Subject: Spraying robot for our hire fleet

Hello,

We hire machines to livestock farms, markets and growers. They ask us to disinfect yards and sheds without anyone walking in the mist. We want a battery-driven, four-wheeled spraying robot with two mist cannons, 500 a year.

It works in aisles 2.2 m wide and must turn round in them. Between its wheels it has to pass over kerbs and troughs 280 mm high and 450 mm wide, and our depots want to change that clearance by at least 50 mm. Loaded, it climbs 15 degrees; on the level it does 1.2 m/s. It follows its route by satellite and must know its heading while standing.

Payload is 150 kg, with at least 70 litres in the tank. Empty it may weigh 240 kg. It travels in vans with an opening 1,200 mm wide and 1,450 mm high, on a floor 1,750 mm long.

Each cannon should swing through 250 degrees, tilt through 180, spray 2 litres a minute and throw it 5 m, in drops that can be set from 80 to 180 microns. A charge should last two hours of ordinary work. Our chargers are 48 V and our tank fittings G1/2.

Hirers hit gateposts, grab whatever sticks out and hose everything down. So we ask for IP67 electrics, an emergency stop, and guards to ISO 13857. The spraying gear must come off without tools, because we also hire out the bare carrier.

We can pay about 9,000 euros each, ex works, with tooling spread over three years. We assume you have what any farm machinery maker has: foundries and forges, plastics and rubber moulders, machining, extrusion, sheet and tube work, welding, coating and electronics assembly, in house or nearby.

Regards,
Fleet purchasing

## Design

### Loads at the brief's limits

Full, the machine may weigh 240 + 150 = 390 kg: 3,826 N, or 957 N a wheel on average. A 15 degree slope with 5% rolling drag takes 3,826 × (0.259 + 0.05) = 1,180 N. The kerb, the aisle and the hirers' knocks shape the rest.

### Turning in the aisle, clearing the kerb

| Question | Chosen | Alternative | Why it loses |
|---|---|---|---|
| Steering | Skid steer | Steered front wheels | At 40 degrees of lock, a 722 mm wheelbase and 872 mm track need a 3.9 m circle |
| Clearance | Legs that lift the frame above the axles | Straight axles | 280 mm under a 60 mm axle needs 620 mm tyres, and 1.5 times the torque of 414 mm ones |
| Drive | One motor a side, with chains | A motor in each wheel | Four motors and controllers, against the cost aim |
| Aiming | Direct drive | Worm gears | They hold by themselves, but knocks on a barrel go into their teeth |

Batteries and controller sit in a tube cage at the front, the tank in the middle and the cannons at the rear, where nothing blocks their swing.

### Wheel drive and legs

Each 1.5 kW motor drives a 20:1 right-angle gearbox beside its rail. Two 08B chains run from there to the leg pivots. A second chain in each closed leg, 15 to 33 teeth, runs down to the axle 285 mm away.

At peak, 228 N m from the gearbox gives 114 N m on each pivot shaft. On a 30.5 mm sprocket radius that is 3.7 kN of chain pull, against a breaking load of 17.8 kN.

The leg swings about its own drive shaft, so changing the clearance leaves the chains' tension alone. Index holes set it at 12, 27 or 42 degrees. At 42 degrees, with the weight shared evenly, the ground puts 957 × (0.191 + 0.8 × 0.419) = 504 N m on a leg in hard braking, and the braked chain takes 72 of that back. Two M8 index bolts on a 55 mm radius take 432 / 0.11 = 3.9 kN each.

### A frame that carries twist

The rails are 3 mm S355 channels, 144 mm deep and 1,184 long. Open channels twist easily, so cross walls reach into them, and a deck above and a brace below tie them at the front legs. The rails' chain idlers clamp to serrated 8 mm doublers, because a 3 mm web is too thin for their overhung load. Outside, a 66 mm cover under each idler's screw leaves at most 5.3 mm of its slot open, 15 mm from the chain, where ISO 13857 asks for 10; a plain 20 mm washer would leave 26 mm open. Ahead of the front legs the webs have no slots: 18 mm wide ones would lie 87 mm from the chains, and need 120.

### Aim, air and drops

All four gimbal axes share one sealed cartridge design; the pan's is 20 mm longer for a brake. Hose and leads pass through its 17 mm hollow shaft, and pins stop each axis before they wind up.

| Axis | Needs | Has |
|---|---|---|
| Wheel | 61 N m on the slope; turning on concrete 0.8 × 3,826 × 0.361 / 0.872 × 0.207 / 2 = 131 | 100 rated, 251 peak |
| Pan | 6.7 kg × 9.81 × 0.045 m × sin 15° = 0.8 N m | 1.4 rated, 2.5 peak; brake 4 |
| Tilt | Balanced by a steel ring | 1.4 rated, 2.5 peak |
| Fan | 0.24 to 0.3 N m, estimated | 0.3 rated, 0.6 peak |
| Atomiser | 0.04 kg/s × 63.8 m/s × 0.029 m = 0.074 N m for the liquid alone | 0.08 rated, 0.12 peak |

An axial fan moves an estimated 0.3 m³/s past a 58 mm spinning cup. The cup's speed sets the drop size, so pump and fan can be set separately.

### Materials and processes at 500 a year

| Pieces | Material | Process |
|---|---|---|
| Rails, belly, decks, brackets | S355, S235 | Laser, fold, weld, powder coat |
| Cage, bumper, handle | S235 tube | Bend, notch, weld |
| Leg cases (2,000) | A380 | Die cast, bores machined |
| Drive shafts; hubs, sprockets | 42CrMo4; C45 | Turn, cut keyways and teeth |
| Leg and cartridge housings, pan bases | 6061-T6 | Turn or mill |
| Barrels, arms, fans, nozzles | PA6-GF30 | Injection mould |
| Tank | HDPE | Rotational moulding; fittings spin welded |
| Chain guards | Stainless sheet | Laser cut |
| Atomiser cups | Acetal | Turn |

Moulded pieces have draft and open toward their slides. The tank is rotomoulded because a blow mould this large costs too much for 500 a year. Folded sheet needs no tool of its own. Chlorine and peracetic acid attack acetal and nylon: the buyer must name the disinfectants before the cups and the nylon pieces are settled.

Wheels, chains, bearings, motors, gearboxes, brakes, pumps, packs, traction controllers, valve and strainer are bought.

### Supply, leads and hoses

Two 48 V, 18 Ah packs feed the bus through 80 A fuses. A contactor feeds the drives and sprayer. The stop button opens the contactor's coil circuit and the drives' enable line, and the spring brakes close. Two antennas 490 mm apart give heading at rest.

Heavy leads run in the bay between the rails, where their terminals lie under sealed covers. A 14 mm hose takes liquid from the sump to valve and strainer, 12 mm hoses run on to the pumps, and 6 mm hoses go through the gimbals.

### Assembly and service

Legs, gearmotors, cartridges and cannons are built on the bench. The expansion module and the legs go on the welded frame first, then chain guards, idlers, gearmotors and electrics, then cage, controller and bumper. The sprayer is a module on its own deck, held by six hand knobs and two plugs. Packs slide out upward past a turn latch. Chains are tensioned from outside.

### Check against the brief

| Target | Verdict |
|---|---|
| Turn in 2.2 m | Met: 2.0 m at the lowest setting |
| Kerb 280 × 450 mm | Met: 319 mm at the lowest setting, 523 mm between legs |
| 50 mm adjustment | Met: 67 mm over three settings |
| 15 degrees | Drive meets it; grip to be tested, and tipping worked out for each leg setting |
| 1.2 m/s | Met: 150 rpm / 2.2 on 207 mm radius = 1.48 m/s |
| 150 kg payload | Drive sized for it; frame twist, and the index bolts when uneven ground lifts a wheel, to be tested |
| 70 litres | Met: 80 |
| 240 kg | Met: about 212 kg by estimate |
| Van opening and floor | Met: 1,067 wide, 1,283 high with barrels up and legs at their highest, 1,555 long at their lowest |
| Swing 250, tilt 180 degrees | Met: 290 and 200 |
| 2 L/min each | Met: 2.4 |
| 5 m throw, 80 to 180 microns | To be tested |
| Heading at rest | Two antennas provide it; accuracy to be tested. Shed roofs can block the route's satellites: a further sensor is to be settled |
| Two hours | 1,728 Wh / 850 W = 2.0 h at estimated ordinary duty; to be tested. That runs new packs flat, so ageing calls for larger ones. Flat out, about one |
| 48 V, G1/2 | G1/2 met. The 13-cell packs are full at 54.6 V; the buyer must say whether the chargers end there and how they plug in |
| IP67 | Enclosures to be tested, also with jets, which IP67 leaves out; traction motors, pumps and all other bought electrics without a rating still need one in their orders; missed at the expansion module's open terminals and at the battery sockets, which have no seal. The terminals need a sealed cover with glands, and each socket a seal, with a latch that presses the pack evenly onto it: the present one holds a single corner, with 1 mm of play. The cover's room among the leads, the seals' squeeze and the latches' force are to be worked out |
| Emergency stop | Cuts drives and sprayer. The motor brakes' torque is still to be specified: 15 degrees takes 3,826 × 0.259 × 0.207 / (2 × 44) = 2.3 N m each |
| Gateposts, grabbing | Not shown: 390 × 1.48² / 2 = 427 J at full speed; what bumper, wheels and arms bear is to be worked out |
| ISO 13857 | Met at fan grilles, the guarded rail windows and the covered idler slots. Missed at the spinning cups, which stand 2 mm out of the nozzles, and at the rail chains: a hand reaches them from below, from above between the two decks or through the front deck's opening and, on the bare carrier, in the open bay. Each nozzle needs a wire guard that keeps fingers off the cup and lets the drops through; its mesh and reach are to be worked out. The controller must keep the guards clear of each other and of the tank, as even the bare noses pass with only 496 − 2 × 237 = 22 mm between them; drops, throw and tilt balance are to be tested with the guards on. Each rail needs a cover along the chains, on its open inner side; its room beside the gearmotor is to be worked out |
| No tools for the sprayer | Knobs and plugs meet it; lifting it over the handle is to be tested |
| 9,000 euros | Not costed; to be priced before release, with tooling over 1,500 machines. Two traction motors, the shared cartridge, folded sheet and moulded repeat pieces serve it |

Trade-offs I accept, unless marked open:
- With both pumps flat out the tank lasts 80 / 4.8 = 17 minutes.
- Fan and atomiser motors run close to their ratings. Open: the cup's air drag comes on top, so both torques must be measured, and the motors enlarged if they fall short.
- The pan brake slips in jolts above about 1.3 g.
- If one wheel takes a whole side's torque, its chain's margin halves. Open: its idler then takes 2 × 3 = 6 kN on a bearing rated 3.75, so that torque must be limited or the bearing enlarged.
### Fingers at chains and cups, water at the terminals

The guards that keep fingers from the chains at the rails' windows are stainless sheet, as some disinfectants may craze polycarbonate, though steel hides the chains from view.

The model that follows doesn't have the cup guards, inner rail covers, terminal cover, seals and latches that the table above asks for. All of them hold up its release.

design.py (build123d, millimetres) builds the pieces and their assembly, and ends with product, the parts list, where each made piece names the folder of its shop programs. Its other words: bodies: what moves as one, the first standing still; joins: how the copies of a body hold; joints: a tree, each at 0 in the pose drawn; stops: copies that meet at the end of a range; couples: gears, screws, belts and cables; rolls: how it runs on the floor; cables: drawn only; order: each copy with the way it comes from, and how far; show: about six seconds of the product at work; along: threaded on before the wire is fixed; carries: the load of its use; yearly: how many are made in a year; spec: the ratings, loads, sizes and flows of such a product; drives: what moves each axis; tools: tool points with their payload. Part 1 of 7:

FILE: design.py
"""Four-wheel spraying robot with two mist cannons. x runs to the rear, y to the robot's right, z up."""
from collections import namedtuple
from functools import cache
from math import acos, asin, atan2, copysign, cos, degrees, hypot, pi, radians, sin, sqrt, tan

from build123d import *


# ---------------------------------------------------------------- frame
SHEET, BEND_R = 3, 3
CORNER = SHEET + BEND_R
RAIL_Y, RAIL_Z, RAIL_H, RAIL_W = 215, 461, 144, 55
RAIL_FRONT, RAIL_REAR = -612, 572
RAIL_TOP, RAIL_BOTTOM, RAIL_IN = RAIL_Z + RAIL_H / 2, RAIL_Z - RAIL_H / 2, RAIL_Y - RAIL_W
BOLT_Y = 188  # the line of bolts along the rail's flanges and ends
OVAL_X, OVAL_L, OVAL_H = 155, 138, 76
KNOB_X, HOLDER_BOLT_X = (-63, 366, 500), (-340, -220)
FOOT_X, SKID_X, SKID_END, FOOT_BOLTS, FOOT_T = -143, -532, -470, 64, 6
FLANGE_BOLTS, FLANGE_T, BUMPER_FLANGE_Z = 56, 4, RAIL_Z - 28
FRONT_WALL_X, BAY_WALL_X, REAR_WALL_X = -600, -275, 451
REAR_WALL_DIP, REAR_WALL_DIP_Y = 4, 130  # the tank's screws pass over the rear wall as the sprayer slides on
BRACE_X, BRACE_TIP_X, BRACE_Y = -400, -470, 100
BAY_WALL_Y, WING_H, WING_ROOT, WING_Y, WING_R, WING_GAP = 152, 20, 80, 176, 25, 0.5  # the bay wall, and its wings that pass the chains
GROMMET_Y, GROMMET_Z, GROMMET_HOLE = 140, 432, 32
NUT_T, NUT_PILOT = 6.5, 10.5  # DIN 929 M8 weld nuts, and the hole for their collar

# ---------------------------------------------------------------- wheel drive; z runs outward from the rail's face
PITCH, ROLLER_D, CHAIN_H, CHAIN_W, TOOTH_W = 12.7, 8.5, 11.8, 17, 7  # ISO 606 08B chain
SMALL_TEETH, LARGE_TEETH, SMALL_L, LARGE_L, RAIL_LINKS, LEG_LINKS = 15, 33, 24, 32, 72, 70
PIVOT_X = round((RAIL_LINKS - SMALL_TEETH) * PITCH / 2 - 1)  # leaves the rail chain 1.9 of slack for its idler
LEG_L, LEG_ANGLE = 285, 27
SLOT_MID, SLOT_SWING, LOCK_R = 31.5, 19.5, 55  # arc slots in which the leg swings to set the ground clearance
INDEX_STEP, INDEX_HOLE, LOCK_WASHER_T = 15, 8.2, 1.6  # two of each leg's six bolts stand in close holes: 12, 27 or 42 degrees
LOCK_D, LOCK_T, LOCK_RING_T, LOCK_SPIGOT = 136, 12, 8, 80
NECK_D, SPIGOT_D, HOUSING_BOLT_R = 90, 60, 37
PLATE_Z, PLATE_T, GASKET_T = 50, 6, 0.5
CASE_Z, CASE_TOP, CASE_WALL, CASE_FLOOR, CASE_DRAFT = PLATE_Z + PLATE_T + GASKET_T, 96, 4, 6, 1.5
CASE_R, CASE_END_R, CASE_BOSS = 52, 90, 12.5
CASE_SCREW_D, CASE_SCREW_HOLE, CASE_SCREW_INSET = 6, 6.6, CASE_BOSS / 2 + 1
CAP_D, CAP_HOLE = 72, 52
SHAFT_D, BEARING_D, BEARING_W, SHAFT_COLLAR = 25, 52, 15, 31  # 6205 bearings on the axles, NJ205 on the pivot shafts
SEAT_GRIP, SHAFT_GRIP, DOWEL_GRIP = 0.02, 0.01, 0.02  # bearing bores are N7, the drive's shafts k6; holes for pressed dowels are reamed small
RING_T, SEAL_W, HUB_D = 2, 7, 40  # lip seals 40 x 52 x 7
PIVOT_BEARINGS, AXLE_BEARINGS = (-1, 40), (108, 155)
KEY_W, KEY_H, KEY_SEAT, KEY_TOP = 8, 7, 8.5, 15.8  # DIN 6885 keys
END_WASHER_D, END_WASHER_T = 34, 5
PIVOT_FLOAT = 0.3  # the pivot shaft's collar is so much longer than the housing's shoulder: the end float of the NJ205 pair
PIVOT_SEATS = (PIVOT_BEARINGS[0] - PIVOT_FLOAT, PIVOT_BEARINGS[1])
RAIL_HUB_Z = PIVOT_SEATS[0] - RING_T
LEG_HUB_Z = PIVOT_BEARINGS[1] + BEARING_W + RING_T
WHEEL_SPROCKET_Z = AXLE_BEARINGS[0] - RING_T - LARGE_L
HUB_Z, HUB_L, HUB_FACE, HUB_FLANGE_T = AXLE_BEARINGS[1] + BEARING_W + RING_T, 48, 212, 10
STUD_R, RIM_PILOT = 45, 48  # 4 x 90 wheel
WHEEL_Z, RIM_DISC_T, TYRE_R, LUG_H, LUGS = 221, 3, 207, 10, 18
IDLER_TEETH, IDLER_BEARING, IDLER_HEAD = 12, (15, 35, 11), (21, 2.5)  # chain tensioners on 6202 bearings
# Where new chains are taut, and the slots' ends. Each idler takes up 14 of length (1.6% of wear); then a half link of 12.7 can come out.
RAIL_IDLER, RAIL_IDLER_SLOT, LEG_IDLER, LEG_IDLER_SLOT = (265, 38), (7, 40), (122, 34.4), (13, 35)
SLOT_W, SLOT_COVER, RAIL_COVER = 10.5, (26, 62), (26, 66)
DOUBLER_W, DOUBLER_T, SERRATION_PITCH, SERRATION_DEPTH = 54, 8, 2, 0.8  # serrated plates behind the rails' slots
PANE_L, PANE_H, PANE_T, PANE_STUD = 464, 108, 2, (4, 12)  # a guard behind the rail's three windows
PANE_STUDS = [(s * x, y) for s in (-1, 1) for x in (32, 100, 210) for y in (-44, 44)]
CASE_DOWEL, DOWEL_BOSS, DOWEL_DEPTH, DOWEL_FLOAT = (8, 22), 13.7, 17, 0.3
POST_X, POST_Z, POST_D, POST_L = 46, 57, 18, 63
MOTOR_PLATE_T, GEARBOX_BOLT_R, GEARBOX_PILOT = 6, 46, 70
GEARBOX_Z = -SHEET - POST_L - MOTOR_PLATE_T
GEARBOX_W, GEARBOX_NOSE, GEAR_RATIO, MOTOR_D, MOTOR_L, MOTOR_BOLTS = 104, 70, 20, 100, 220, 44
MOTOR_Z = GEARBOX_Z - GEARBOX_W / 2

# ---------------------------------------------------------------- cage; a runs up the nose's slope, h square to it
SLOPE, NOSE_X, NOSE_Z, CAGE_Y = 29, -780, 604, 165
TUBE_D, TUBE_WALL, TUBE_R = 22, 2, 45
GUARD_D, GUARD_Y, GUARD_A = 18, 214, (180, 255, 460, 505)
SLOPE_L, SHOULDER_X, KNEE, CHIN_X = 555, -209, (-85, 657), -650
NOSE_HOOP, NOSE_HOOP_LEAN, TOP_HOOP, TOP_HOOP_A = (122, 48), 16, (132, 74), 528  # half width of the top, height
SKID_Z, REAR_BAR_Z, LOW_BAR_UP = RAIL_BOTTOM - FOOT_T - TUBE_D / 2, RAIL_TOP + FOOT_T + TUBE_D / 2, 50
PANEL_A, PANEL_Y, PANEL_T, STRIP_A, PANEL_SCREW_Y = (56, 286), 152, 1.5, (100, 245), 110
HOLDER_A, HOLDER_Y, HOLDER_T, HOLDER_TOP, HOLDER_FLOOR = (332, 484), 150, 2, -70, -237
PACK_Y, PACK_W, PACK_D, PACK_TOP, SOCKET_A = 74.75, 145.5, 147, 19, 440
SOCKET_FLOAT, SOCKET_LEAD = 1.2, 3  # the guides leave a pack 0.5 each way; its socket has more room than that, and blades that float
GUIDE_H, GUIDE_W, GUIDE_T, GUIDE_PITCH = -108, 56, 8, 40
GUIDE_SCREWS = [(x, y) for x in (-GUIDE_PITCH / 2, GUIDE_PITCH / 2) for y in (-GUIDE_PITCH / 2, GUIDE_PITCH / 2)]
LATCH_A, LATCH_H = 462, 20
LIGHT_A, LIGHT_H, LIGHT_L, LIGHT_W, LIGHT_T = 385, -15, 100, 38, 18
FOAM_T, SEAL_T = 3, 2  # foam gaskets, free and squeezed by a third
LIGHT_SCREWS, LIGHT_BOARD, LIGHT_LEAD = [(-40, 0), (40, 0)], (92, 30), (0, -8)
STOP_A, STOP_Y = 285, 252
ANTENNA_X, ANTENNA_Y, STUB_END = -256, 245, 196
BUMPER_X, BUMPER_Z, BUMPER_BEND_Y, BUMPER_END, BUMPER_KNEE_X, STAY_D, STAY_Y = -748, 496, 235, (-682, 455), -698, 20, 192
HANDLE_D, HANDLE_R, HANDLE_KNEE_X, HANDLE_TOP = 25, 50, 652, (738, 568)

# ---------------------------------------------------------------- electrics
BOX_X, BOX_L, BOX_W, BOX_H, BOX_WALL, BOX_PLATE_T, MOUNT_H = -550, 186, 230, 80, 3, 5, 30
MOUNTS = [(x, y) for x in (-20, 62) for y in (-84, 84)]
BOX_RIM, BOX_SCREWS = 12, [*((x, y) for x in (-87.5, 87.5) for y in (-70, 70)), (0, -109.5), (0, 109.5)]
GLANDS = [(-64, y) for y in (-48, -24, 0, 24, 48)]
BOARD_T, CONTROL_BOARD, CONTROL_BOARD_X, CONTROL_PLUG_X = 1.6, (116, 140), 14, -44
RADIO_PLUG = (44, 25)
CONTROL_HOLES = [(x, y) for x in (-52, 52) for y in (-64, 64)]
DRIVER_X, DRIVER_Y, CONTACTOR_X, FUSE_BOX_X, RESISTOR_X, DIODE_Z = -160, 98, -150, -30, -228, 484
DRIVER_HOLES = [(x, y) for x in (-76, 76) for y in (-36, 36)]
CONTACTOR_HOLES, FUSE_BOX_HOLES, RESISTOR_HOLES, DIODE_HOLES = [(-24, 24), (24, -24)], [(-69, 0), (69, 0)], [(0, -34), (0, 34)], [(-84, 0), (84, 0)]
TIE_HOLE, TIE_SADDLE, HARNESS_LOOP, CANNON_LOOP, HARNESS_TIES = 6.5, 4, 17, 9, [(80, 0), (285, 0)]  # push-mount cable ties
MODULE_W, MODULE_H, MODULE_T, MODULE_ROOM, FIN_PITCH, FIN_GAP, FIN_DEPTH, FINS, FIN_CHAMFER = 236, 124, 36, 21, 7.5, 4.5, 12, 16, 8
MODULE_SCREWS = [(x, y) for x in (-111, 111) for y in (-55, 55)]
MODULE_BOARD, MODULE_HOLES = (203, 111), [(x, y) for x in (-68, 68) for y in (-48, 48)]
POWER_STRIP, SIGNAL_STRIP = (-92, [9.5] * 8 + [14] * 2, 18), (94, [7.2] * 14, 13)  # place, the pitch of each way from the bottom up, width
STRIP_PIN_HOLE = 2
STRIP_H, STRIP_SEAT, STRIP_SCREW_H = 27, 20, 3  # over the board: the seats stand 3 proud of the housing, so that a lug lies flat

# ---------------------------------------------------------------- sprayer
DECK_FRONT, DECK_Y = -95, 212
DECK_TOP = RAIL_TOP + SHEET
TANK_WALL, TANK_R, TANK_Y, TANK_NOSE_Y = 5, 12, 265, 148
TANK_FLOOR, TANK_WAIST, TANK_SHOULDER, TANK_TOP, TANK_TOP_Y = 585, 667, 797, 912, 122
TANK_FRONT_A, TANK_FACET_A, TANK_REAR = 552, (680, 820), 410
SUMP_X, SUMP_Y, BOSS_Y, BOSS_Z = (10, 300), 165, (-30, 40), 560
NECK_X, NECK_BORE, NECK_THREAD, NECK_PITCH, NECK_H, LID_D, LID_H, VENT_X = 95, 196, 216, 3, 52, 224, 40, 262
LID_BEAD, LID_RIBS, LID_RIB_W = (1.5, 4), 8, 3
TANK_FEET = [(x, y) for x in (-55, 362) for y in (-105, 105)]
G_HALF, G_HALF_PITCH = 20.955, 1.814  # G1/2 pipe thread
PAN_X, PAN_Y, SUPPORT_L, SUPPORT_Y, SUPPORT_TOP, TRAY_Z, TRAY_Y = 510, 248, 184, 349, 752, 575, 180
PUMP_Y, PUMP_AXIS_H, PUMP_HOLES, STRAINER_HOLES = 110, 52, [(x, y) for x in (-36, 36) for y in (-24, 24)], [(-22, 0), (22, 0)]
TRAY_SOCKETS, TRAY_GROMMET = [(60, -56), (60, 56)], (-66, 36)  # the sprayer's two sockets, and the level sensor's way
TANK_HOSE, SUCTION_HOSE, SPRAY_HOSE = (14, 11), (12, 9), (6, 5)  # across the hose, and across its barbs: the bores are 10, 8 and 4

# ---------------------------------------------------------------- cannons; a cartridge's z is 0 at its output flange
PAN_ANGLES, TILT_ANGLES, PAN_SWING, TILT_LIMITS = (90, 265), (35, 188), 147, (-12, 192)  # to the hard stops; the controller keeps 2 short of each
STOP_PIN, STOP_PIN_R, STOP_PIN_DEPTH, STOP_GROOVE = (8, 22), 40, 9.5, (9, 5)
BASE_W, BASE_H, BASE_R, BASE_BOLTS, BASE_RECESS, BASE_LEDGE = 150, 25, 35, 55, 10.5, 5
PAN_Z, TILT_H = 821, 200
CAN_D, CAN_FRONT, CAN_REAR, CAN_BOLT_R, END_T = 102, -8, -45.5, 46.75, 5
STATOR_D, STATOR_Z, ROTOR_D = 85, (-43, -23), 52  # frameless motor
THIN_D, THIN_W, THIN_BEARINGS = 37, 7, (-21, -50)  # 6805 bearings
OUTPUT_D, OUTPUT_T, OUTPUT_BOLT_R, OUTPUT_PILOT, HOLLOW_D, SEAL_LAND = 64, 7, 25, 24, 17, 28
NUT_THREAD, NUT_PITCH, NUT_L = 24, 1.5, 8
TAIL_D, TAIL_Z, TAIL_SEAL, MAGNET = 20, -77, (28, 4), (36, 4)  # the shaft runs on through the encoder's magnet and the cover's seal
RING_BOARD, RING_BOARD_R, GIMBAL_PLUG_R, PILLAR_L = (78, 22), 34, 30, 12
COVER_BORE, COVER_WALL, COVER_FLANGE_T, SOCKET_H = 80, 2.5, 3, 6.4  # M8 sockets to IEC 61076-2-104
SOCKET_NECK, PLUG_GRIP, PLUG_H, PLUG_TAIL = 12, 6, 20, 27  # angled M8 plugs
BRAKE_D, BRAKE_L, BRAKE_SEAT, BRAKE_FLATS = 76, 20, 22, 20.5  # the pan brake, and its hub's seat on the shaft
DRUM_D, DRUM_SKIRT, DRUM_TOP, DRUM_FLAT, DRUM_FLOOR, DRUM_LID_T = 124, -24, 28, 55, 7, 2
ARM_SCREWS, DRUM_WINDOW_Z, DRUM_WINDOW = [(x, z) for x in (-22, 22) for z in (-4, 9, 22)], 16.5, 18
FOOT_PLATE_W, FOOT_PLATE_Z, FOOT_PLATE_T = 62, (-11, 29), 4  # backs the arm's foot
TRUNNION, TRUNNION_D = 98, 104
ARM_WALL, ARM_DRAFT, HEAD_R, ARM_RIM, ARM_COVER_T, TILT_CAP_D, TILT_CAP_H = 3.5, 1.5, 73, 165, 3, 130, 32
ARM_KNEE, ARM_ANKLE, ARM_FOOT, ARM_TOE_Z = -116, -165, -222, 88
ARM_RIB_Y, ARM_RIB_TOPS, ARM_RIB_T = -168, (96, 134), (3.2, 1.7)  # the lowest rib's place; heights there and from the knee on; thickness at the foot's floor and on top
ARM_BOSSES = [(58 * cos(radians(a)), 58 * sin(radians(a))) for a in (50, 130, 195, 345)]
ARM_NECK_BOSSES, ARM_TIE_SCREWS = [(-30, -100), (30, -100)], [(-22, 18), (22, 18)]
INLET_Z, BODY_Z, OUTLET_Z, BODY_R, BODY_WALL, LAP = -118, (-80, 112), 224, (88.5, 86.5), 3, 4
LUG_R, LUG_T, LUG_ANGLES = 93, 4.5, (45, 135, 225, 315)
POD_Z, POD_R, VANE_Z, VANES, POD_BOSS_R, CONE_L, CONE_R = 26, (34.5, 35.5), 32, 6, 40, 84, 25
POD_RIBS, POD_RIB_H, POD_RIB_T, POD_TUBE_D, POD_BORE = 8, 22, 2.3, 20.6, 16.3  # behind the fan motor's seat
GUARD_RINGS, GUARD_RING_Z = (47.5, 59.5, 71.5), 100
SEAT_RIB_X, SEAT_RIB_W, SEAT_RIB_Z = 80.5, 10, -26  # ribs in the duct under the trunnion screws' washers
BALANCE_BORE, BALANCE_L = 154, 18
FAN_R, FAN_HUB_H, FAN_Z, BLADES, FAN_BOLT_R, SPIN_BOLT_R, FEED_R, FEED_D = 83, 32, -74, 5, 15, 9.5, 18, 5
FAN_BORE, FAN_KEY, FAN_KEY_SEAT, FAN_KEY_TOP, FAN_WASHER_T = 8, (2, 12), 2.8, 5, 1.6  # DIN 6885 key
BUSH_D, BUSH_COLLAR, BUSH_FLATS, BUSH_PROUD = 13, (15, 6), 13.2, 0.5
TRIM_R, TRIM_D, TRIM_DEPTH = 27.5, 3, 6  # the fan's pockets for balancing weights


# ================================================================ features that many pieces share
PITCHES = {3: 0.5, 4: 0.7, 5: 0.8, 6: 1, 8: 1.25, 10: 1.5, 12: 1.75, 16: 1.5}
UP, DOWN, FLIP = (0, 0, 1), (0, 0, -1), Rot(180, 0, 0)
CUT = Mode.SUBTRACT
Bore = namedtuple("Bore", "at along d depth tapped blind cope reamed", defaults=(False, False, False, False))


def polar(r, count, start=0, centre=(0, 0)):
    return [(centre[0] + r * cos(radians(start + 360 * k / count)), centre[1] + r * sin(radians(start + 360 * k / count))) for k in range(count)]


def outline(points):
    """A flat face through corners (x, y), or (x, y, radius) where the corner is round."""
    ends, edges = [], []
    for k, point in enumerate(points):
        p, a, b = (Vector(*q[:2]) for q in (point, points[k - 1], points[(k + 1) % len(points)]))
        u, v = (a - p).normalized(), (b - p).normalized()
        r, half = point[2] if len(point) > 2 else 0, acos(max(-1, min(1, u.dot(v)))) / 2
        ends.append((p + u * (r / tan(half)), p + (u + v).normalized() * (r / sin(half) - r), p + v * (r / tan(half))) if r else (p, None, p))
    for k, (start, middle, end) in enumerate(ends):
        if (start - ends[k - 1][2]).length > 1e-6:
            edges.append(Edge.make_line(ends[k - 1][2], start))
        if middle is not None:
            edges.append(Edge.make_three_point_arc(start, middle, end))
    face = Face(Wire(edges))
    return face if face.normal_at().Z > 0 else -face


def both_sides(half):
    """The corners of a figure that is symmetric about x = 0, from those of its right half."""
    return [*half, *((-p[0], *p[1:]) for p in reversed(half))]


def shrunk(points, d):
    """The corners of an anticlockwise outline, moved inward by d."""
    out = []
    for k, point in enumerate(points):
        p, a, b = (Vector(*q[:2]) for q in (point, points[k - 1], points[(k + 1) % len(points)]))
        u, v = (p - a).normalized(), (b - p).normalized()
        q = p + Vector(-u.Y - v.Y, u.X + v.X) * (d / (1 + u.dot(v)))
        out.append((q.X, q.Y, point[2] - (d if u.cross(v).Z > 0 else -d) if len(point) > 2 and point[2] else 0))
    return out


def box_corners(x0, x1, y0, y1, r=0):
    return [(x0, y0, r), (x1, y0, r), (x1, y1, r), (x0, y1, r)]


def chamfered(profile):
    """A turned profile's points; (r, z, c) is a corner with a chamfer of c."""
    out = []
    for k, p in enumerate(profile):
        for q in (profile[k - 1], profile[(k + 1) % len(profile)]) if len(p) > 2 else (p,):
            share = p[2] / hypot(q[0] - p[0], q[1] - p[1]) if len(p) > 2 else 0
            out.append((p[0] + (q[0] - p[0]) * share, p[1] + (q[1] - p[1]) * share))
    return out


def spin(profile, mode=Mode.ADD):
    """Revolves a profile of (r, z) about z; a third number is a chamfer."""
    return revolve(Plane.XZ * outline(chamfered(profile)), Axis.Z, mode=mode)


def spin_round(profile, mode=Mode.ADD):
    """Revolves a profile of (r, z) about z; a third number is a radius."""
    return revolve(Plane.XZ * outline(profile), Axis.Z, mode=mode)


def slab(points, z0, z1, mode=Mode.ADD, on=Plane.XY):
    return extrude(on.offset(z0) * outline(points), z1 - z0, dir=on.z_dir, mode=mode)


def block(x0, x1, y0, y1, z0, z1, r=0, mode=Mode.ADD, on=Plane.XY):
    return slab(box_corners(x0, x1, y0, y1, r), z0, z1, mode, on)


def pegs(places, d, z0, z1, mode=Mode.ADD, on=Plane.XY, top=None):
    """Round bosses or holes of diameter d from z0 to z1; top is the diameter at z1 where they have draft."""
    frames = [Plane(on.from_local_coords((x, y, z0)), on.x_dir, on.z_dir) for x, y in places]
    add([Solid.make_cone(d / 2, top / 2, z1 - z0, f) if top else Solid.make_cylinder(d / 2, z1 - z0, f) for f in frames], mode=mode)


def peg(d, z0, z1, mode=Mode.ADD, on=Plane.XY, top=None):
    pegs([(0, 0)], d, z0, z1, mode, on, top)


def core_depth(hole):
    return hole.depth + 3 * PITCHES[hole.d]


def drill(holes):
    """Cuts drilled and tapped holes; a blind thread has its core hole and the drill's point under it."""
    tools = []
    for h in holes:
        profile = [(0, 0), (h.d / 2, 0), (h.d / 2, h.depth), (0, h.depth)]
        if h.blind:
            core, deep = ((h.d - PITCHES[h.d]) / 2, core_depth(h)) if h.tapped else (h.d / 2, h.depth)
            profile[3:] = [(core, h.depth), (core, deep)] * h.tapped + [(0, deep + core / tan(radians(59)))]
        tools.append(Plane(h.at, z_dir=h.along) * Solid.revolve(Plane.XZ * outline(profile), 360, Axis.Z))
    add(tools, mode=CUT)


def tapped(places, z, along, d, depth, blind=True):
    return [Bore((x, y, z), along, d, depth, True, blind) for x, y in places]


def plain(places, z, along, d, depth):
    return [Bore((x, y, z), along, d, depth) for x, y in places]


def fold(sheet, a, b, angle, shape, t=SHEET, r=BEND_R):
    """Bends a flange on the edge a-b of a sheet that lies to the right of it. shape is the flange's length or its
    corners about the middle of that edge. Gives the flange's plane."""
    start, end = sheet.from_local_coords(a), sheet.from_local_coords(b)
    edge, width = Plane((start + end) / 2, end - start, sheet.z_dir), (end - start).length
    hinge = Axis(edge.from_local_coords((0, 0, t + r if angle > 0 else -r)), edge.x_dir * (1 if angle > 0 else -1))
    section = Face(Wire.make_polygon([edge.from_local_coords(p) for p in ((-width / 2, 0, 0), (width / 2, 0, 0), (width / 2, 0, t), (-width / 2, 0, t))]))
    add(Solid.revolve(section, abs(angle), hinge))
    flange = Plane(hinge.position + (edge.origin - hinge.position).rotate(hinge, abs(angle)), edge.x_dir, edge.z_dir.rotate(Axis((0, 0, 0), hinge.direction), abs(angle)))
    slab(shape if isinstance(shape, list) else box_corners(-width / 2, width / 2, 0, shape), 0, t, on=flange)
    return flange


def tube(points, d, wall, radius):
    """A tube along straight runs between points, bent to one radius."""
    here, parts = Vector(points[0]), []
    ring = lambda at, way: Face(Wire.make_circle(d / 2, Plane(at, z_dir=way)), [Wire.make_circle(d / 2 - wall, Plane(at, z_dir=way))])
    for corner, after in zip(map(Vector, points[1:]), [*map(Vector, points[2:]), None]):
        way = (corner - here).normalized()
        turn = way.get_angle(after - corner) if after is not None else 0
        stop = corner - way * radius * tan(radians(turn / 2))
        parts.append(Solid.extrude(ring(here, way), stop - here))
        if turn:
            normal = way.cross(after - corner).normalized()
            parts.append(Solid.revolve(ring(stop, way), turn, Axis(stop + normal.cross(way) * radius, normal)))
            here = corner + (after - corner).normalized() * radius * tan(radians(turn / 2))
    add(parts)


def cope(centre, along, d, reach=40):
    """The notch with which a tube's end sits on another tube."""
    way = Vector(along).normalized()
    return Bore(tuple(Vector(centre) - way * reach), tuple(way), d, 2 * reach, cope=True)


def hexagon(across, z0, z1, mode=Mode.ADD, on=Plane.XY):
    slab(polar(across / sqrt(3), 6), z0, z1, mode, on)


def pear(r0, r1, length):
    """Two circles on the x axis, at 0 and at length, and the tangents between them."""
    lean = asin((r1 - r0) / length)
    a, b, c, d = ((x - r * sin(lean), s * r * cos(lean)) for x, r, s in ((0, r0, -1), (length, r1, -1), (length, r1, 1), (0, r0, 1)))
    return Face(Wire([Edge.make_line(a, b), Edge.make_three_point_arc(b, (length + r1, 0), c), Edge.make_line(c, d), Edge.make_three_point_arc(d, (-r0, 0), a)]))


def taper(low, z0, high, z1, mode=Mode.ADD, on=Plane.XY):
    """A drafted body between two outlines of the same kind."""
    solid = Solid.make_loft([on.offset(z0) * low.outer_wire(), on.offset(z1) * high.outer_wire()], ruled=True)
    add(solid, mode=mode)
    return solid


# ================================================================ standard parts
# M8 and M10 are class 8.8 and zinc plated, the smaller ones stainless. Machine screws come with a locking patch.
# The leg cases' screws are class 10.9 and zinc plated, and are tightened to 12 N m: their grip passes the wheel's loads from case to plate.
SCREWS = {
    "Frame bolt": ("ISO4017", 8, 20), "Flange bolt": ("ISO4017", 8, 16), "Holder bolt": ("ISO4017", 8, 16), "Post bolt": ("ISO7380", 10, 20), "Gearbox bolt": ("ISO4017", 8, 20),
    "Motor screw": ("ISO4762", 6, 20), "Drive end bolt": ("ISO4017", 10, 20), "Shaft end bolt": ("ISO4017", 10, 20), "Axle end bolt": ("ISO4017", 10, 20),
    "Lock bolt": ("ISO4017", 8, 25), "Pivot housing screw": ("ISO4762", 8, 20), "Axle housing screw": ("ISO4762", 8, 20), "Case screw": ("ISO7380", CASE_SCREW_D, 35),
    "Index bolt": ("ISO4017", 8, 25), "Case end screw": ("ISO4762", CASE_SCREW_D, 40),
    "Wheel stud": ("ISO4017", 10, 25), "Leg idler screw": ("ISO4017", 10, 30), "Front idler screw": ("ISO7380", 10, 35), "Rear idler screw": ("ISO7380", 10, 60),
    "Panel screw": ("ISO7380", 5, 10), "Socket screw": ("ISO7380", 4, 10), "Latch screw": ("ISO7380", 6, 10), "Antenna screw": ("ISO4762", 6, 70),
    "Light screw": ("TAPPING", 2.9, 13), "Mount screw": ("ISO7380", 6, 12), "Sealed mount screw": ("ISO7380", 6, 16), "Box screw": ("ISO7380", 4, 10), "Control board screw": ("ISO7045", 3, 6),
    "Driver screw": ("ISO4762", 5, 12), "Module screw": ("ISO4762", 4, 12), "Module board screw": ("ISO7045", 3, 6),
    "Tank screw": ("ISO7380", 6, 12), "Pump screw": ("ISO7380", 5, 10), "Knob stud": ("ROD", 8, 25),
    "Base screw": ("ISO4762", 6, 16), "Pan can screw": ("ISO4762", 4, 25), "End plate screw": ("ISO4762", 4, 20), "Tilt can screw": ("ISO7380", 4, 12),
    "Drum screw": ("ISO4762", 4, 12), "Drum lid screw": ("ISO7380", 3, 8), "Arm screw": ("ISO4762", 5, 16), "Ring board screw": ("ISO7045", 3, 6),
    "Trunnion screw": ("ISO4762", 4, 25), "Cap screw": ("TAPPING", 3.5, 16), "Arm cover screw": ("TAPPING", 3.5, 13), "Barrel screw": ("TAPPING", 4.2, 16),
    "Cone screw": ("TAPPING", 3.5, 13), "Fan motor screw": ("ISO7380", 4, 10), "Atomiser motor screw": ("ISO7380", 3, 8), "Atomiser set screw": ("ISO4026", 3, 6),
    "Atomiser screw": ("ISO7380", 3, 8), "Brake screw": ("ISO4762", 3, 25), "Guide screw": ("ISO7380", 3, 8), "Tie mount screw": ("TAPPING", 2.9, 9.5), "Fuse cover screw": ("ISO4762", 4, 25),
}
HEADS = {  # across, high, key
    "ISO4762": {3: (5.5, 3, 2.5), 4: (7, 4, 3), 5: (8.5, 5, 4), 6: (10, 6, 5), 8: (13, 8, 6)},
    "ISO7380": {3: (5.7, 1.65, 2), 4: (7.6, 2.2, 2.5), 5: (9.5, 2.75, 3), 6: (10.5, 3.3, 4), 8: (14, 4.4, 5), 10: (17.5, 5.5, 6)},
    "ISO4017": {8: (13, 5.3, 0), 10: (16, 6.4, 0)},
    "ISO7045": {3: (5.6, 2.4, 0)},
    "TAPPING": {2.9: (5.5, 2.4, 0), 3.5: (6.6, 2.9, 0), 4.2: (8, 3.5, 0)},
}


@cache
def make_screw(name):
    standard, d, length = SCREWS[name]
    across, high, key = HEADS.get(standard, {}).get(d, (0, 0, 0))
    tip = [(0.1 * d, -length), (d / 2, 0.8 * d - length)] if standard == "TAPPING" else [(d / 2, -length, min(0.6, 0.12 * d))]
    with BuildPart() as screw:
        spin([(0, -length), *tip, (d / 2, 0), (0, 0)])
        if standard == "ISO4017":
            hexagon(across, 0, high)
        elif standard == "ISO4762":
            spin([(0, 0), (across / 2, 0), (across / 2, high, 0.08 * d), (0, high)])
        elif standard == "ISO7380":
            spin([(0, 0), (across / 2, 0), (across / 2, 0.15 * high), (0.45 * across, 0.4 * high), (0.21 * across, high), (0, high)])
        elif across:
            spin([(0, 0), (across / 2, 0), (across / 2, 0.55 * high), (0.31 * across, high), (0, high)])
            for x, y in ((0.45 * d, 0.1 * d), (0.1 * d, 0.45 * d)):
                block(-x, x, -y, y, 0.45 * high, high, mode=CUT)
        if key:
            hexagon(key, 0.45 * high, high, CUT)
        if standard == "ISO4026":
            hexagon(d / 2, -0.4 * length, 0, CUT)
    return screw.part


@cache
def make_nut(d, across, high, collar=0):
    with BuildPart() as nut:
        hexagon(across, 0, high)
        if collar:
            peg(0.94 * across, high, high + collar, top=0.8 * across)
        peg(d, 0, high + collar, CUT)
    return nut.part


def make_weld_nut():
    with BuildPart() as nut:
        hexagon(14, 0, NUT_T)
        peg(NUT_PILOT - 0.1, -0.9, 0)
        peg(8, -0.9, NUT_T, CUT)
    return nut.part


@cache
def make_ring(bore, outside, high):
    """Washers, bearing rings, seals, inserts and ring magnets."""
    with BuildPart() as ring:
        spin([(bore / 2, 0), (outside / 2, 0), (outside / 2, high), (bore / 2, high)])
    return ring.part


@cache
def make_lip_seal(bore, outside, high):
    with BuildPart() as seal:
        wall = (outside - bore) / 8
        spin([(bore / 2, high), (bore / 2, 0.3 * high), (bore / 2 + wall, 0.3 * high), (bore / 2 + wall, 0.7 * high), (outside / 2 - wall, 0.7 * high), (outside / 2 - wall, 0), (outside / 2, 0), (outside / 2, high)])
    return seal.part


CLINCH_HOLE = 6.4


def make_clinch_nut():
    with BuildPart() as nut:
        spin([(2.5, -0.9), (CLINCH_HOLE / 2, -0.9), (CLINCH_HOLE / 2, 0), (4.35, 0), (4.35, 2), (2.5, 2)])
    return nut.part


@cache
def make_key(length, form="B"):
    """Form A has round ends, form B square ones."""
    with BuildPart() as key:
        slab(box_corners(-KEY_W / 2, KEY_W / 2, -length / 2, length / 2, KEY_W / 2 * (form == "A")), KEY_SEAT, KEY_SEAT + KEY_H, on=Plane.YZ)
    return key.part


def make_dowel(d, length):
    with BuildPart() as dowel:
        spin([(0, 0), (d / 2, 0, d / 10), (d / 2, length, d / 10), (0, length)])
    return dowel.part


def make_stud(d, length):
    """Self-clinching; its head lies flush in the sheet's far face, at z = 0."""
    with BuildPart() as stud:
        spin([(0, 0), (d / 2, 0), (d / 2, length, 0.12 * d), (0, length)])
    return stud.part


def make_cable_tie(loop):
    """Its barb snaps through a sheet that lies under z = 0; its loop runs along x."""
    ring, stem = Plane((0, 0, TIE_SADDLE + loop / 2), z_dir=(1, 0, 0)), TIE_HOLE / 2 - 0.1
    with BuildPart() as tie:
        spin([(0, -SHEET - 4), (1.5, -SHEET - 4), (stem + 0.6, -SHEET - 0.1), (stem, -SHEET - 0.1), (stem, 0), (6, 0), (4, TIE_SADDLE - 0.5), (0, TIE_SADDLE - 0.5)])
        peg(loop + 2.6, -2.4, 2.4, on=ring)
        peg(loop, -6, 6, CUT, ring)
    return tie.part


def make_insert():
    with BuildPart() as insert:
        spin([(3, -12), (3.5, -12), (3.5, 0), (3, 0)])
    return insert.part


def make_pillar():
    with BuildPart() as pillar:
        hexagon(5.5, 0, PILLAR_L)
        peg(3, -5, 0)
        peg(3, PILLAR_L - 7, PILLAR_L, CUT)
    return pillar.part


def make_gland():
    with BuildPart() as gland:
        spin([(5, -8), (8, -8), (8, 0), (7.6, 0), (7.6, 5.5), (10.6, 5.5), (10.6, 19), (7.6, 25), (5, 25)])
        hexagon(19, 0, 3.5)
        peg(10, -8, 25, CUT)
    return gland.part


def make_grommet():
    with BuildPart() as grommet:
        r = GROMMET_HOLE / 2
        spin_round([(r - 3, -2.5, 1), (r + 2, -2.5, 1.5), (r + 2, 0), (r, 0), (r, SHEET), (r + 2, SHEET), (r + 2, SHEET + 2.5, 1.5), (r - 3, SHEET + 2.5, 1)])
    return grommet.part


# ================================================================ frame
FLANGE_HOLES_X = (*KNOB_X, *HOLDER_BOLT_X, *(x + s * FOOT_BOLTS / 2 for x in (FOOT_X, SKID_X) for s in (-1, 1)))
POSTS = [(x, y) for x in (-POST_X, POST_X) for y in (-POST_Z, POST_Z)]
POST_HOLES = plain(POSTS, 0, DOWN, 10.5, SHEET)
INDEX_HOLES = plain([spot for x in (-PIVOT_X, PIVOT_X) for k in (-1, 0, 1) for spot in polar(LOCK_R, 2, k * INDEX_STEP, (x, 0))], 0, DOWN, INDEX_HOLE, SHEET)


def make_rail():
    """A folded channel with closed ends, whose corners are welded with the frame; turned over, it serves on the other side."""
    x0, x1, y = RAIL_FRONT + CORNER, RAIL_REAR - CORNER, RAIL_H / 2 - CORNER
    web, wide, line, half = Plane.XY.offset(-SHEET), RAIL_W - CORNER, RAIL_Y - BOLT_Y - CORNER, (RAIL_REAR - RAIL_FRONT) / 2
    middle, relief = (x0 + x1) / 2, SHEET
    with BuildPart() as rail:
        with BuildSketch(web):
            add(outline(box_corners(x0, x1, -y, y)))
            with Locations((-OVAL_X, 0), (OVAL_X, 0)):
                SlotOverall(OVAL_L, OVAL_H, mode=CUT)
            RectangleRounded(43, 94, 14, mode=CUT)
            with Locations((502, 0)):
                RectangleRounded(94, 94, 8, mode=CUT)

            for s in (-1, 1):
                SlotCenterPoint((s * RAIL_IDLER[0], sum(RAIL_IDLER_SLOT) / 2), (s * RAIL_IDLER[0], RAIL_IDLER_SLOT[1]), SLOT_W, mode=CUT)
            with Locations((-PIVOT_X, 0), (PIVOT_X, 0)):
                Circle(LOCK_SPIGOT / 2 + 0.2, mode=CUT)
                swing = SLOT_SWING - degrees(0.5 / LOCK_R)
                for a in (SLOT_MID - 90, 90 - SLOT_MID, 90 + SLOT_MID, 270 - SLOT_MID):
                    SlotArc(Edge.make_circle(LOCK_R, start_angle=a - swing, end_angle=a + swing), 9, mode=CUT)
        extrude(amount=SHEET)
        lip = both_sides([(half - CORNER - relief, 0), (half - CORNER - relief, relief), (half, relief), (half, wide, 3)])
        for s in (1, -1):
            flange = fold(web, (middle - s * (half - CORNER - relief), s * y), (middle + s * (half - CORNER - relief), s * y), -90, lip)
            pegs([(s * (x - middle), line) for x in FLANGE_HOLES_X], NUT_PILOT, 0, SHEET, CUT, flange)
        end = both_sides([(y - relief, 0), (y - relief, relief), (RAIL_H / 2 - SHEET - 0.5, relief), (RAIL_H / 2 - SHEET - 0.5, wide)])
        front = fold(web, (x0, relief - y), (x0, y - relief), -90, end)
        rear = fold(web, (x1, y - relief), (x1, relief - y), -90, end)
        pegs([(k * FLANGE_BOLTS, line) for k in (-1, 0, 1)], NUT_PILOT, 0, SHEET, CUT, front)
        pegs([(k * FLANGE_BOLTS / 2, line) for k in (-1, 1)], NUT_PILOT, 0, SHEET, CUT, rear)
        drill(POST_HOLES + INDEX_HOLES + plain(PANE_STUDS, 0, DOWN, PANE_STUD[0], SHEET))
    return rail.part


def make_chain_guard():
    """Lies on the inside of the rail's web, and keeps fingers from the chains and spray from the bay. It is stainless, as disinfectants may craze a clear one."""
    with BuildPart() as pane:
        block(-PANE_L / 2, PANE_L / 2, -PANE_H / 2, PANE_H / 2, 0, PANE_T, 6)
        pegs(POSTS, POST_D + 2, 0, PANE_T, CUT)
        pegs(PANE_STUDS, PANE_STUD[0] + 1.5, 0, PANE_T, CUT)
    return pane.part


def wall_corners(foot, high, *top):
    """A cross wall, from its bend: as wide as the gap between the rails, with a wing into each rail; top are further corners along its far edge."""
    inner = RAIL_Y - SHEET
    return both_sides([(RAIL_IN, 0), (RAIL_IN, foot), (inner - 5, foot), (inner, foot + 5), (inner, high - 5), (inner - 5, high), *top])


BELLY_NUTS = [*((DRIVER_X + x, s * DRIVER_Y + y) for s in (-1, 1) for x, y in DRIVER_HOLES), *((CONTACTOR_X + x, y) for x, y in CONTACTOR_HOLES),
              *((FUSE_BOX_X + x, y) for x, y in FUSE_BOX_HOLES), *((RESISTOR_X + x, y) for x, y in RESISTOR_HOLES)]
MODULE_Z = RAIL_Z + 2


def bay_wall_corners(high):
    """From its bend. A wing reaches each rail's front doubler, on the side away from the idler: low on the left, high on the right."""
    tip, low, relief = RAIL_Y - SHEET - DOUBLER_T, WING_GAP - BEND_R, SHEET
    return [(RAIL_IN, 0), (RAIL_IN, 8), (BAY_WALL_Y, 16), (BAY_WALL_Y, high - WING_ROOT, WING_R), (WING_Y, high - WING_H, WING_R), (tip, high - WING_H), (tip, high),
            (-BAY_WALL_Y, high), (-BAY_WALL_Y, low + WING_ROOT, WING_R), (-WING_Y, low + WING_H, WING_R), (-tip, low + WING_H), (-tip, low),
            (-RAIL_IN - relief, low), (-RAIL_IN - relief, relief, relief / 2), (-RAIL_IN, relief, relief / 2), (-RAIL_IN, 0)]


def make_belly():
    """The floor between the rails, bent up at both ends; the rear wall carries the expansion module. Both walls reach into the rails and are welded there."""
    floor, x0, x1, start = Plane.XY.offset(RAIL_BOTTOM), BAY_WALL_X + CORNER, REAR_WALL_X - CORNER, RAIL_BOTTOM + CORNER
    high = RAIL_TOP - SHEET - start
    with BuildPart() as belly:
        with BuildSketch(floor):
            add(outline(box_corners(x0, x1, -RAIL_IN, RAIL_IN)))
            with Locations((355, 0)):
                RectangleRounded(90, 200, 10, mode=CUT)
            with Locations((178, 0)):
                with GridLocations(26, 100, 7, 3):
                    SlotOverall(16, 6, mode=CUT)
            with Locations(*BELLY_NUTS):
                Circle(CLINCH_HOLE / 2, mode=CUT)
            with Locations(*HARNESS_TIES):
                Circle(TIE_HOLE / 2, mode=CUT)
        extrude(amount=SHEET)
        rear = fold(floor, (x1, RAIL_IN), (x1, -RAIL_IN), 90, wall_corners(SHEET, high, (RAIL_IN, high), (REAR_WALL_DIP_Y, high - REAR_WALL_DIP)))
        pegs([(s * GROMMET_Y, GROMMET_Z - start) for s in (-1, 1)], GROMMET_HOLE, 0, SHEET, CUT, rear)
        pegs([(x, MODULE_Z + y - start) for x, y in MODULE_SCREWS], 4.5, 0, SHEET, CUT, rear)
        front = fold(floor, (x0, -RAIL_IN), (x0, RAIL_IN), 90, bay_wall_corners(high))
        pegs([(s * 22, GROMMET_Z - start) for s in (-1, 1)], GROMMET_HOLE, 0, SHEET, CUT, front)
        pegs([(x, DIODE_Z - start) for x, _ in DIODE_HOLES], CLINCH_HOLE, 0, SHEET, CUT, front)
    return belly.part


def make_front_deck():
    """The deck under the controller, bent down at the front."""
    deck, x0, start = Plane.XY.offset(RAIL_TOP - SHEET), FRONT_WALL_X + CORNER, RAIL_TOP - CORNER
    with BuildPart() as piece:
        half = [(x0, -RAIL_IN), (BAY_WALL_X + 60, -RAIL_IN), (BAY_WALL_X + 60, 3 - RAIL_IN), (BAY_WALL_X + 10, 12 - RAIL_IN, 10)]  # the tails ease the seam's end
        slab([*half, *((p[0], -p[1], *p[2:]) for p in reversed(half))], 0, SHEET, on=deck)
        block(-450, -320, -100, 100, 0, SHEET, 15, CUT, deck)
        pegs([(BOX_X + x, y) for x, y in MOUNTS], 6.6, 0, SHEET, CUT, deck)
        wall = fold(deck, (x0, -RAIL_IN), (x0, RAIL_IN), -90, wall_corners(SHEET, start - RAIL_BOTTOM - 5))
        pegs([(s * 45, start - GROMMET_Z) for s in (-1, 1)], GROMMET_HOLE, 0, SHEET, CUT, wall)
    return piece.part


def make_front_brace():
    """Ties the rails' lower flanges together under the front legs, against the side force of a skid turn. Its rear edge butts on the belly's bend, and is welded in the groove under it."""
    butt = BAY_WALL_X + CORNER - sqrt(CORNER ** 2 - BEND_R ** 2)
    half = [(butt, RAIL_IN), (BRACE_TIP_X, RAIL_IN), (BRACE_TIP_X, RAIL_IN - 4), (BRACE_X, BRACE_Y, 40)]
    with BuildPart() as brace:
        slab([*half, *((p[0], -p[1], *p[2:]) for p in reversed(half))], 0, SHEET)
    return brace.part


# ================================================================ wheel drive
GEARBOX_BOLTS = polar(GEARBOX_BOLT_R, 4)
POST_SPIGOT = 12
POST_PROFILE = [(0, -POST_L - MOTOR_PLATE_T + 1), (POST_SPIGOT / 2, -POST_L - MOTOR_PLATE_T + 1, 0.5), (POST_SPIGOT / 2, -POST_L), (POST_D / 2, -POST_L), (POST_D / 2, 0, 0.5), (0, 0)]
POST_THREAD = tapped([(0, 0)], 0, DOWN, 10, 20)


def make_post():
    with BuildPart() as post:
        spin(POST_PROFILE)
        drill(POST_THREAD)
    return post.part


def make_motor_plate():
    with BuildPart() as plate:
        with BuildSketch():
            RectangleRounded(2 * POST_X + 30, 2 * POST_Z + 21, 8)
            Circle(GEARBOX_PILOT / 2 + 0.15, mode=CUT)
            with Locations(*GEARBOX_BOLTS):
                Circle(4.5, mode=CUT)
            with Locations(*POSTS):
                Circle(POST_SPIGOT / 2 + 0.15, mode=CUT)
        extrude(amount=MOTOR_PLATE_T)
    return plate.part


MOTOR_FACE = Plane((GEARBOX_NOSE, 0, MOTOR_Z), (0, 1, 0), (1, 0, 0))
MOTOR_SCREWS = [(x, y) for x in (-MOTOR_BOLTS, MOTOR_BOLTS) for y in (-MOTOR_BOLTS, MOTOR_BOLTS)]
GEARBOX_THREADS = [*tapped(GEARBOX_BOLTS, GEARBOX_Z, DOWN, 8, 17), *(Bore(tuple(MOTOR_FACE.from_local_coords(p)), (-1, 0, 0), 6, 13, True, True) for p in MOTOR_SCREWS)]
DRIVE_END_Z = RAIL_HUB_Z - SMALL_L + TOOTH_W
DRIVE_THREAD = tapped([(0, 0)], DRIVE_END_Z - 1, DOWN, 10, 20)
LONG_KEY, SHORT_KEY, AXLE_KEY, HUB_KEY, CROWN_R = 45, 20, 28, 40, 42
# The sprockets' keyways run out through the shafts' ends, so that square-ended keys bear on their whole length, and the axles have their keys in pairs.
# No key's flank bears more than 65 MPa at rated torque, or 160 at peak.
RUN_OUT, AXLE_KEY_TURNS = 2, (0, 180)
DRIVE_KEY_Z = DRIVE_END_Z - 0.3 - LONG_KEY / 2


def open_keyway(z, key, way):
    """Middle and length of the keyway for a key at z, which runs out that way."""
    return z + way * RUN_OUT / 2, key + KEY_W + RUN_OUT


def keyway(z, length, turn=0):
    slab(box_corners(-KEY_W / 2, KEY_W / 2, z - length / 2, z + length / 2, KEY_W / 2), KEY_SEAT, SHAFT_D, CUT, Plane.YZ.rotated((0, 0, turn)))


def make_gearbox_case():
    half = GEARBOX_W / 2
    with BuildPart() as case:
        block(-half - 4, half, -half - 4, half + 4, GEARBOX_Z - GEARBOX_W, GEARBOX_Z, 18)
        peg(GEARBOX_PILOT, GEARBOX_Z, GEARBOX_Z + 3)
        block(-half, half, -half, half, half - GEARBOX_NOSE, 0, 8, on=MOTOR_FACE)
        peg(35.1, GEARBOX_Z - 90, GEARBOX_Z + 3, CUT)
        peg(2 * CROWN_R + 4, MOTOR_Z - 26, MOTOR_Z + 17, CUT)
        peg(26, -GEARBOX_NOSE, 0, CUT, MOTOR_FACE)
        peg(30.1, -22.1, -6.9, CUT, MOTOR_FACE)
        peg(80.1, -4, 0, CUT, MOTOR_FACE)
        drill(GEARBOX_THREADS)
    return case.part


def make_gearbox_output():
    collar = DRIVE_END_Z - 2 * SMALL_L
    with BuildPart() as shaft:
        spin([(0, GEARBOX_Z - 89.9), (17.5, GEARBOX_Z - 89.9), (17.5, MOTOR_Z - 25.9), (CROWN_R, MOTOR_Z - 25.9), (CROWN_R, MOTOR_Z - 12.9), (CROWN_R - 18, MOTOR_Z - 8.4),
              (17.5, MOTOR_Z - 12), (17.5, collar), (SHAFT_D / 2 - 0.01, collar), (SHAFT_D / 2 - 0.01, DRIVE_END_Z - 1, 0.8), (0, DRIVE_END_Z - 1)])
        keyway(*open_keyway(DRIVE_KEY_Z, LONG_KEY, 1))
        drill(DRIVE_THREAD)
    return shaft.part

def make_gearbox_input():
    with BuildPart() as sleeve:
        tip = CROWN_R - GEARBOX_NOSE
        spin([(0, tip - 18), (8, tip - 18), (12.5, tip), (12.5, -22), (15, -22), (15, -7), (9.51, -7), (9.51, -29), (0, -29)])
        block(0, 12.3, -3, 3, -22, -7, mode=CUT)
    return sleeve.part


def make_motor_case():
    """Stator, then the brake and the encoder under the rear cap."""
    half, r = GEARBOX_W / 2, MOTOR_D / 2
    with BuildPart() as case:
        block(-half, half, -half, half, 0, 10, 8)
        spin([(0, -3), (40, -3), (40, 0), (r, 0), (r, 150), (r - 1.5, 150), (r - 1.5, 152), (r, 152), (r, 192), (r - 6, 194), (r - 6, MOTOR_L, 4), (0, MOTOR_L)])
        spin([(0, -3), (10.05, -3), (10.05, 20), (28, 20), (28, 140), (10.05, 140), (10.05, 200), (0, 200)], CUT)
        pegs(MOTOR_SCREWS, 6.6, 0, 10, CUT)
        pegs([(-18, 14), (18, 14)], 20, MOTOR_L, MOTOR_L + 14)
    return case.part


def make_motor_rotor():
    with BuildPart() as rotor:
        spin([(0, -28), (9.5, -28, 0.5), (9.5, -3), (10, -3), (10, 20.1), (27.5, 20.1), (27.5, 139.9), (10, 139.9), (10, 199), (0, 199)])
        block(0, 12, -2.98, 2.98, -21.5, -8)
    return rotor.part


def pitch_r(teeth):
    return PITCH / 2 / sin(pi / teeth)


def tooth_outline(teeth):
    """Roller seats, with flanks struck from the next seat."""
    seat, tip, edges = ROLLER_D / 2 + 0.1, 4, []
    flank, chord = PITCH - seat, pitch_r(teeth) * cos(pi / teeth)
    on_flank = lambda s, a: Vector(chord + flank * sin(a), s * (flank * cos(a) - PITCH / 2))
    top = asin(tip / flank)
    for k in range(teeth):
        at = lambda v, more=0: v.rotate(Axis.Z, 360 * (k + more) / teeth)
        edges += [Edge.make_three_point_arc(*(at(on_flank(-1, a)) for a in (0, top / 2, top))), Edge.make_line(at(on_flank(-1, top)), at(on_flank(1, top))),
                  Edge.make_three_point_arc(*(at(on_flank(1, a)) for a in (top, top / 2, 0))),
                  Edge.make_three_point_arc(at(on_flank(1, 0)), at(Vector(pitch_r(teeth) - seat, 0), 0.5), at(on_flank(-1, 0), 1))]
    return Face(Wire(edges))


def hub_keyway(z0, z1, turns=(0,)):
    for turn in turns:
        block(0, KEY_TOP, -KEY_W / 2, KEY_W / 2, z0, z1, mode=CUT, on=Plane.XY.rotated((0, 0, turn)))


def sprocket_profile(teeth, length, hub):
    rim = round(pitch_r(teeth) * cos(pi / teeth) + 3.8, 1)
    return [(SHAFT_D / 2, 0, 0.5), (rim, 0), (rim, TOOTH_W), (hub / 2, TOOTH_W), (hub / 2, length, 0.8), (SHAFT_D / 2, length, 0.5)]


SMALL_SPROCKET, LARGE_SPROCKET = (SMALL_TEETH, SMALL_L, HUB_D), (LARGE_TEETH, LARGE_L, 46)


@cache
def make_sprocket(teeth, length, hub, keys=(0,)):
    with BuildPart() as sprocket:
        spin(sprocket_profile(teeth, length, hub))
        extrude(tooth_outline(teeth), length, dir=UP, mode=Mode.INTERSECT)
        hub_keyway(0, length, keys)
    return sprocket.part


def make_small_sprocket():
    return make_sprocket(*SMALL_SPROCKET)


def make_wheel_sprocket():
    return make_sprocket(*LARGE_SPROCKET, AXLE_KEY_TURNS)


SLEEVE_PROFILE = [(SHAFT_D / 2, 0, 0.5), (HUB_D / 2, 0, 0.8), (HUB_D / 2, SMALL_L, 0.8), (SHAFT_D / 2, SMALL_L, 0.5)]
RING_PROFILE = [(SHAFT_D / 2 + 0.1, 0), (16, 0), (16, RING_T), (SHAFT_D / 2 + 0.1, RING_T)]


def make_sleeve():
    with BuildPart() as sleeve:
        spin(SLEEVE_PROFILE)
        hub_keyway(0, SMALL_L)
    return sleeve.part


def make_bearing_shim():
    with BuildPart() as shim:
        spin(RING_PROFILE)
    return shim.part


def chain_runs(wheels):
    """The heading of the free run that leaves each wheel. Wheels are (centre, radius), anticlockwise; one outside the loop has a negative radius."""
    return [atan2((b - a).Y, (b - a).X) + asin((r - s) / (b - a).length) for (a, r), (b, s) in zip(wheels, [*wheels[1:], wheels[0]])]


def on_wheel(wheel, heading, out=0):
    return wheel[0] + Vector(sin(heading), -cos(heading)) * (wheel[1] + out)


def chain_edge(wheels, out):
    """All that lies inside the pitch line, or so far out from it."""
    runs, edges = chain_runs(wheels), []
    for k, wheel in enumerate(wheels):
        wrap = (runs[k] - runs[k - 1]) % (2 * pi) - 2 * pi * (wheel[1] < 0)
        edges += [Edge.make_three_point_arc(*(on_wheel(wheel, runs[k - 1] + wrap * share, out) for share in (0, 0.5, 1))),
                  Edge.make_line(on_wheel(wheel, runs[k], out), on_wheel(wheels[(k + 1) % len(wheels)], runs[k], out))]
    return Face(Wire(edges))


def make_chain(far_teeth, length, idler):
    """From a small sprocket at the origin, under the idler; z = 0 is its middle plane. The link plates are drawn as two bands."""
    wheels = [(Vector(0, 0), pitch_r(SMALL_TEETH)), (Vector(length, 0), pitch_r(far_teeth)), (Vector(idler), -pitch_r(IDLER_TEETH))]
    ends = [(on_wheel(a, run), on_wheel(b, run)) for a, b, run in zip(wheels, [*wheels[1:], wheels[0]], chain_runs(wheels))]
    spots = [a + (b - a).normalized() * PITCH * (k + 0.5) for a, b in ends for k in range(int((b - a).length / PITCH))]
    with BuildPart() as chain:
        extrude(Plane.XY.offset(-CHAIN_W / 2) * chain_edge(wheels, CHAIN_H / 2), CHAIN_W, dir=UP)
        extrude(Plane.XY.offset(-CHAIN_W / 2) * chain_edge(wheels, -CHAIN_H / 2), CHAIN_W, dir=UP, mode=CUT)
        block(-200, length + 200, -200, 200, -TOOTH_W / 2 - 0.15, TOOTH_W / 2 + 0.15, mode=CUT)
        pegs([(p.X, p.Y) for p in spots if all((p - centre).length > abs(r) + 9 for centre, r in wheels)], ROLLER_D, -TOOTH_W / 2 - 1, TOOTH_W / 2 + 1)
    return chain.part


# A tensioner is a sprocket on a sealed ball bearing, outside the chain's loop. One screw through a slot draws the headed pin onto the bearing's
# inner ring and that onto its spacer, and is set from outside. Under a worn chain at peak torque it takes 3 kN; the bearing's static rating is 3.75.
CHAIN_Z, LEG_CHAIN_Z = [RAIL_HUB_Z - k * SMALL_L + TOOTH_W / 2 for k in (1, 2)], WHEEL_SPROCKET_Z + TOOTH_W / 2
IDLER_W, IDLER_PIN_R = IDLER_BEARING[2], IDLER_BEARING[0] / 2 - 0.01
IDLER_PIN_PROFILE = [(0, 0.5), (IDLER_PIN_R, 0.5, 0.5), (IDLER_PIN_R, IDLER_W), (IDLER_HEAD[0] / 2, IDLER_W), (IDLER_HEAD[0] / 2, IDLER_W + IDLER_HEAD[1], 0.5), (0, IDLER_W + IDLER_HEAD[1])]
IDLER_PIN_THREAD = tapped([(0, 0)], 0.5, UP, 10, IDLER_W + IDLER_HEAD[1] - 0.5, False)
SPACER_BORE, SPACER_STEM = 10.5, 28
# In the rails the spacer's serrated foot locks into a doubler that is welded in from flange to flange: teeth hold the setting, in steps of 2, and the doubler takes the moment.
DOUBLER_SEAT = DOUBLER_T + SERRATION_PITCH / 2 - 2 * SERRATION_DEPTH  # where the foot's crests stand when the flanks bear
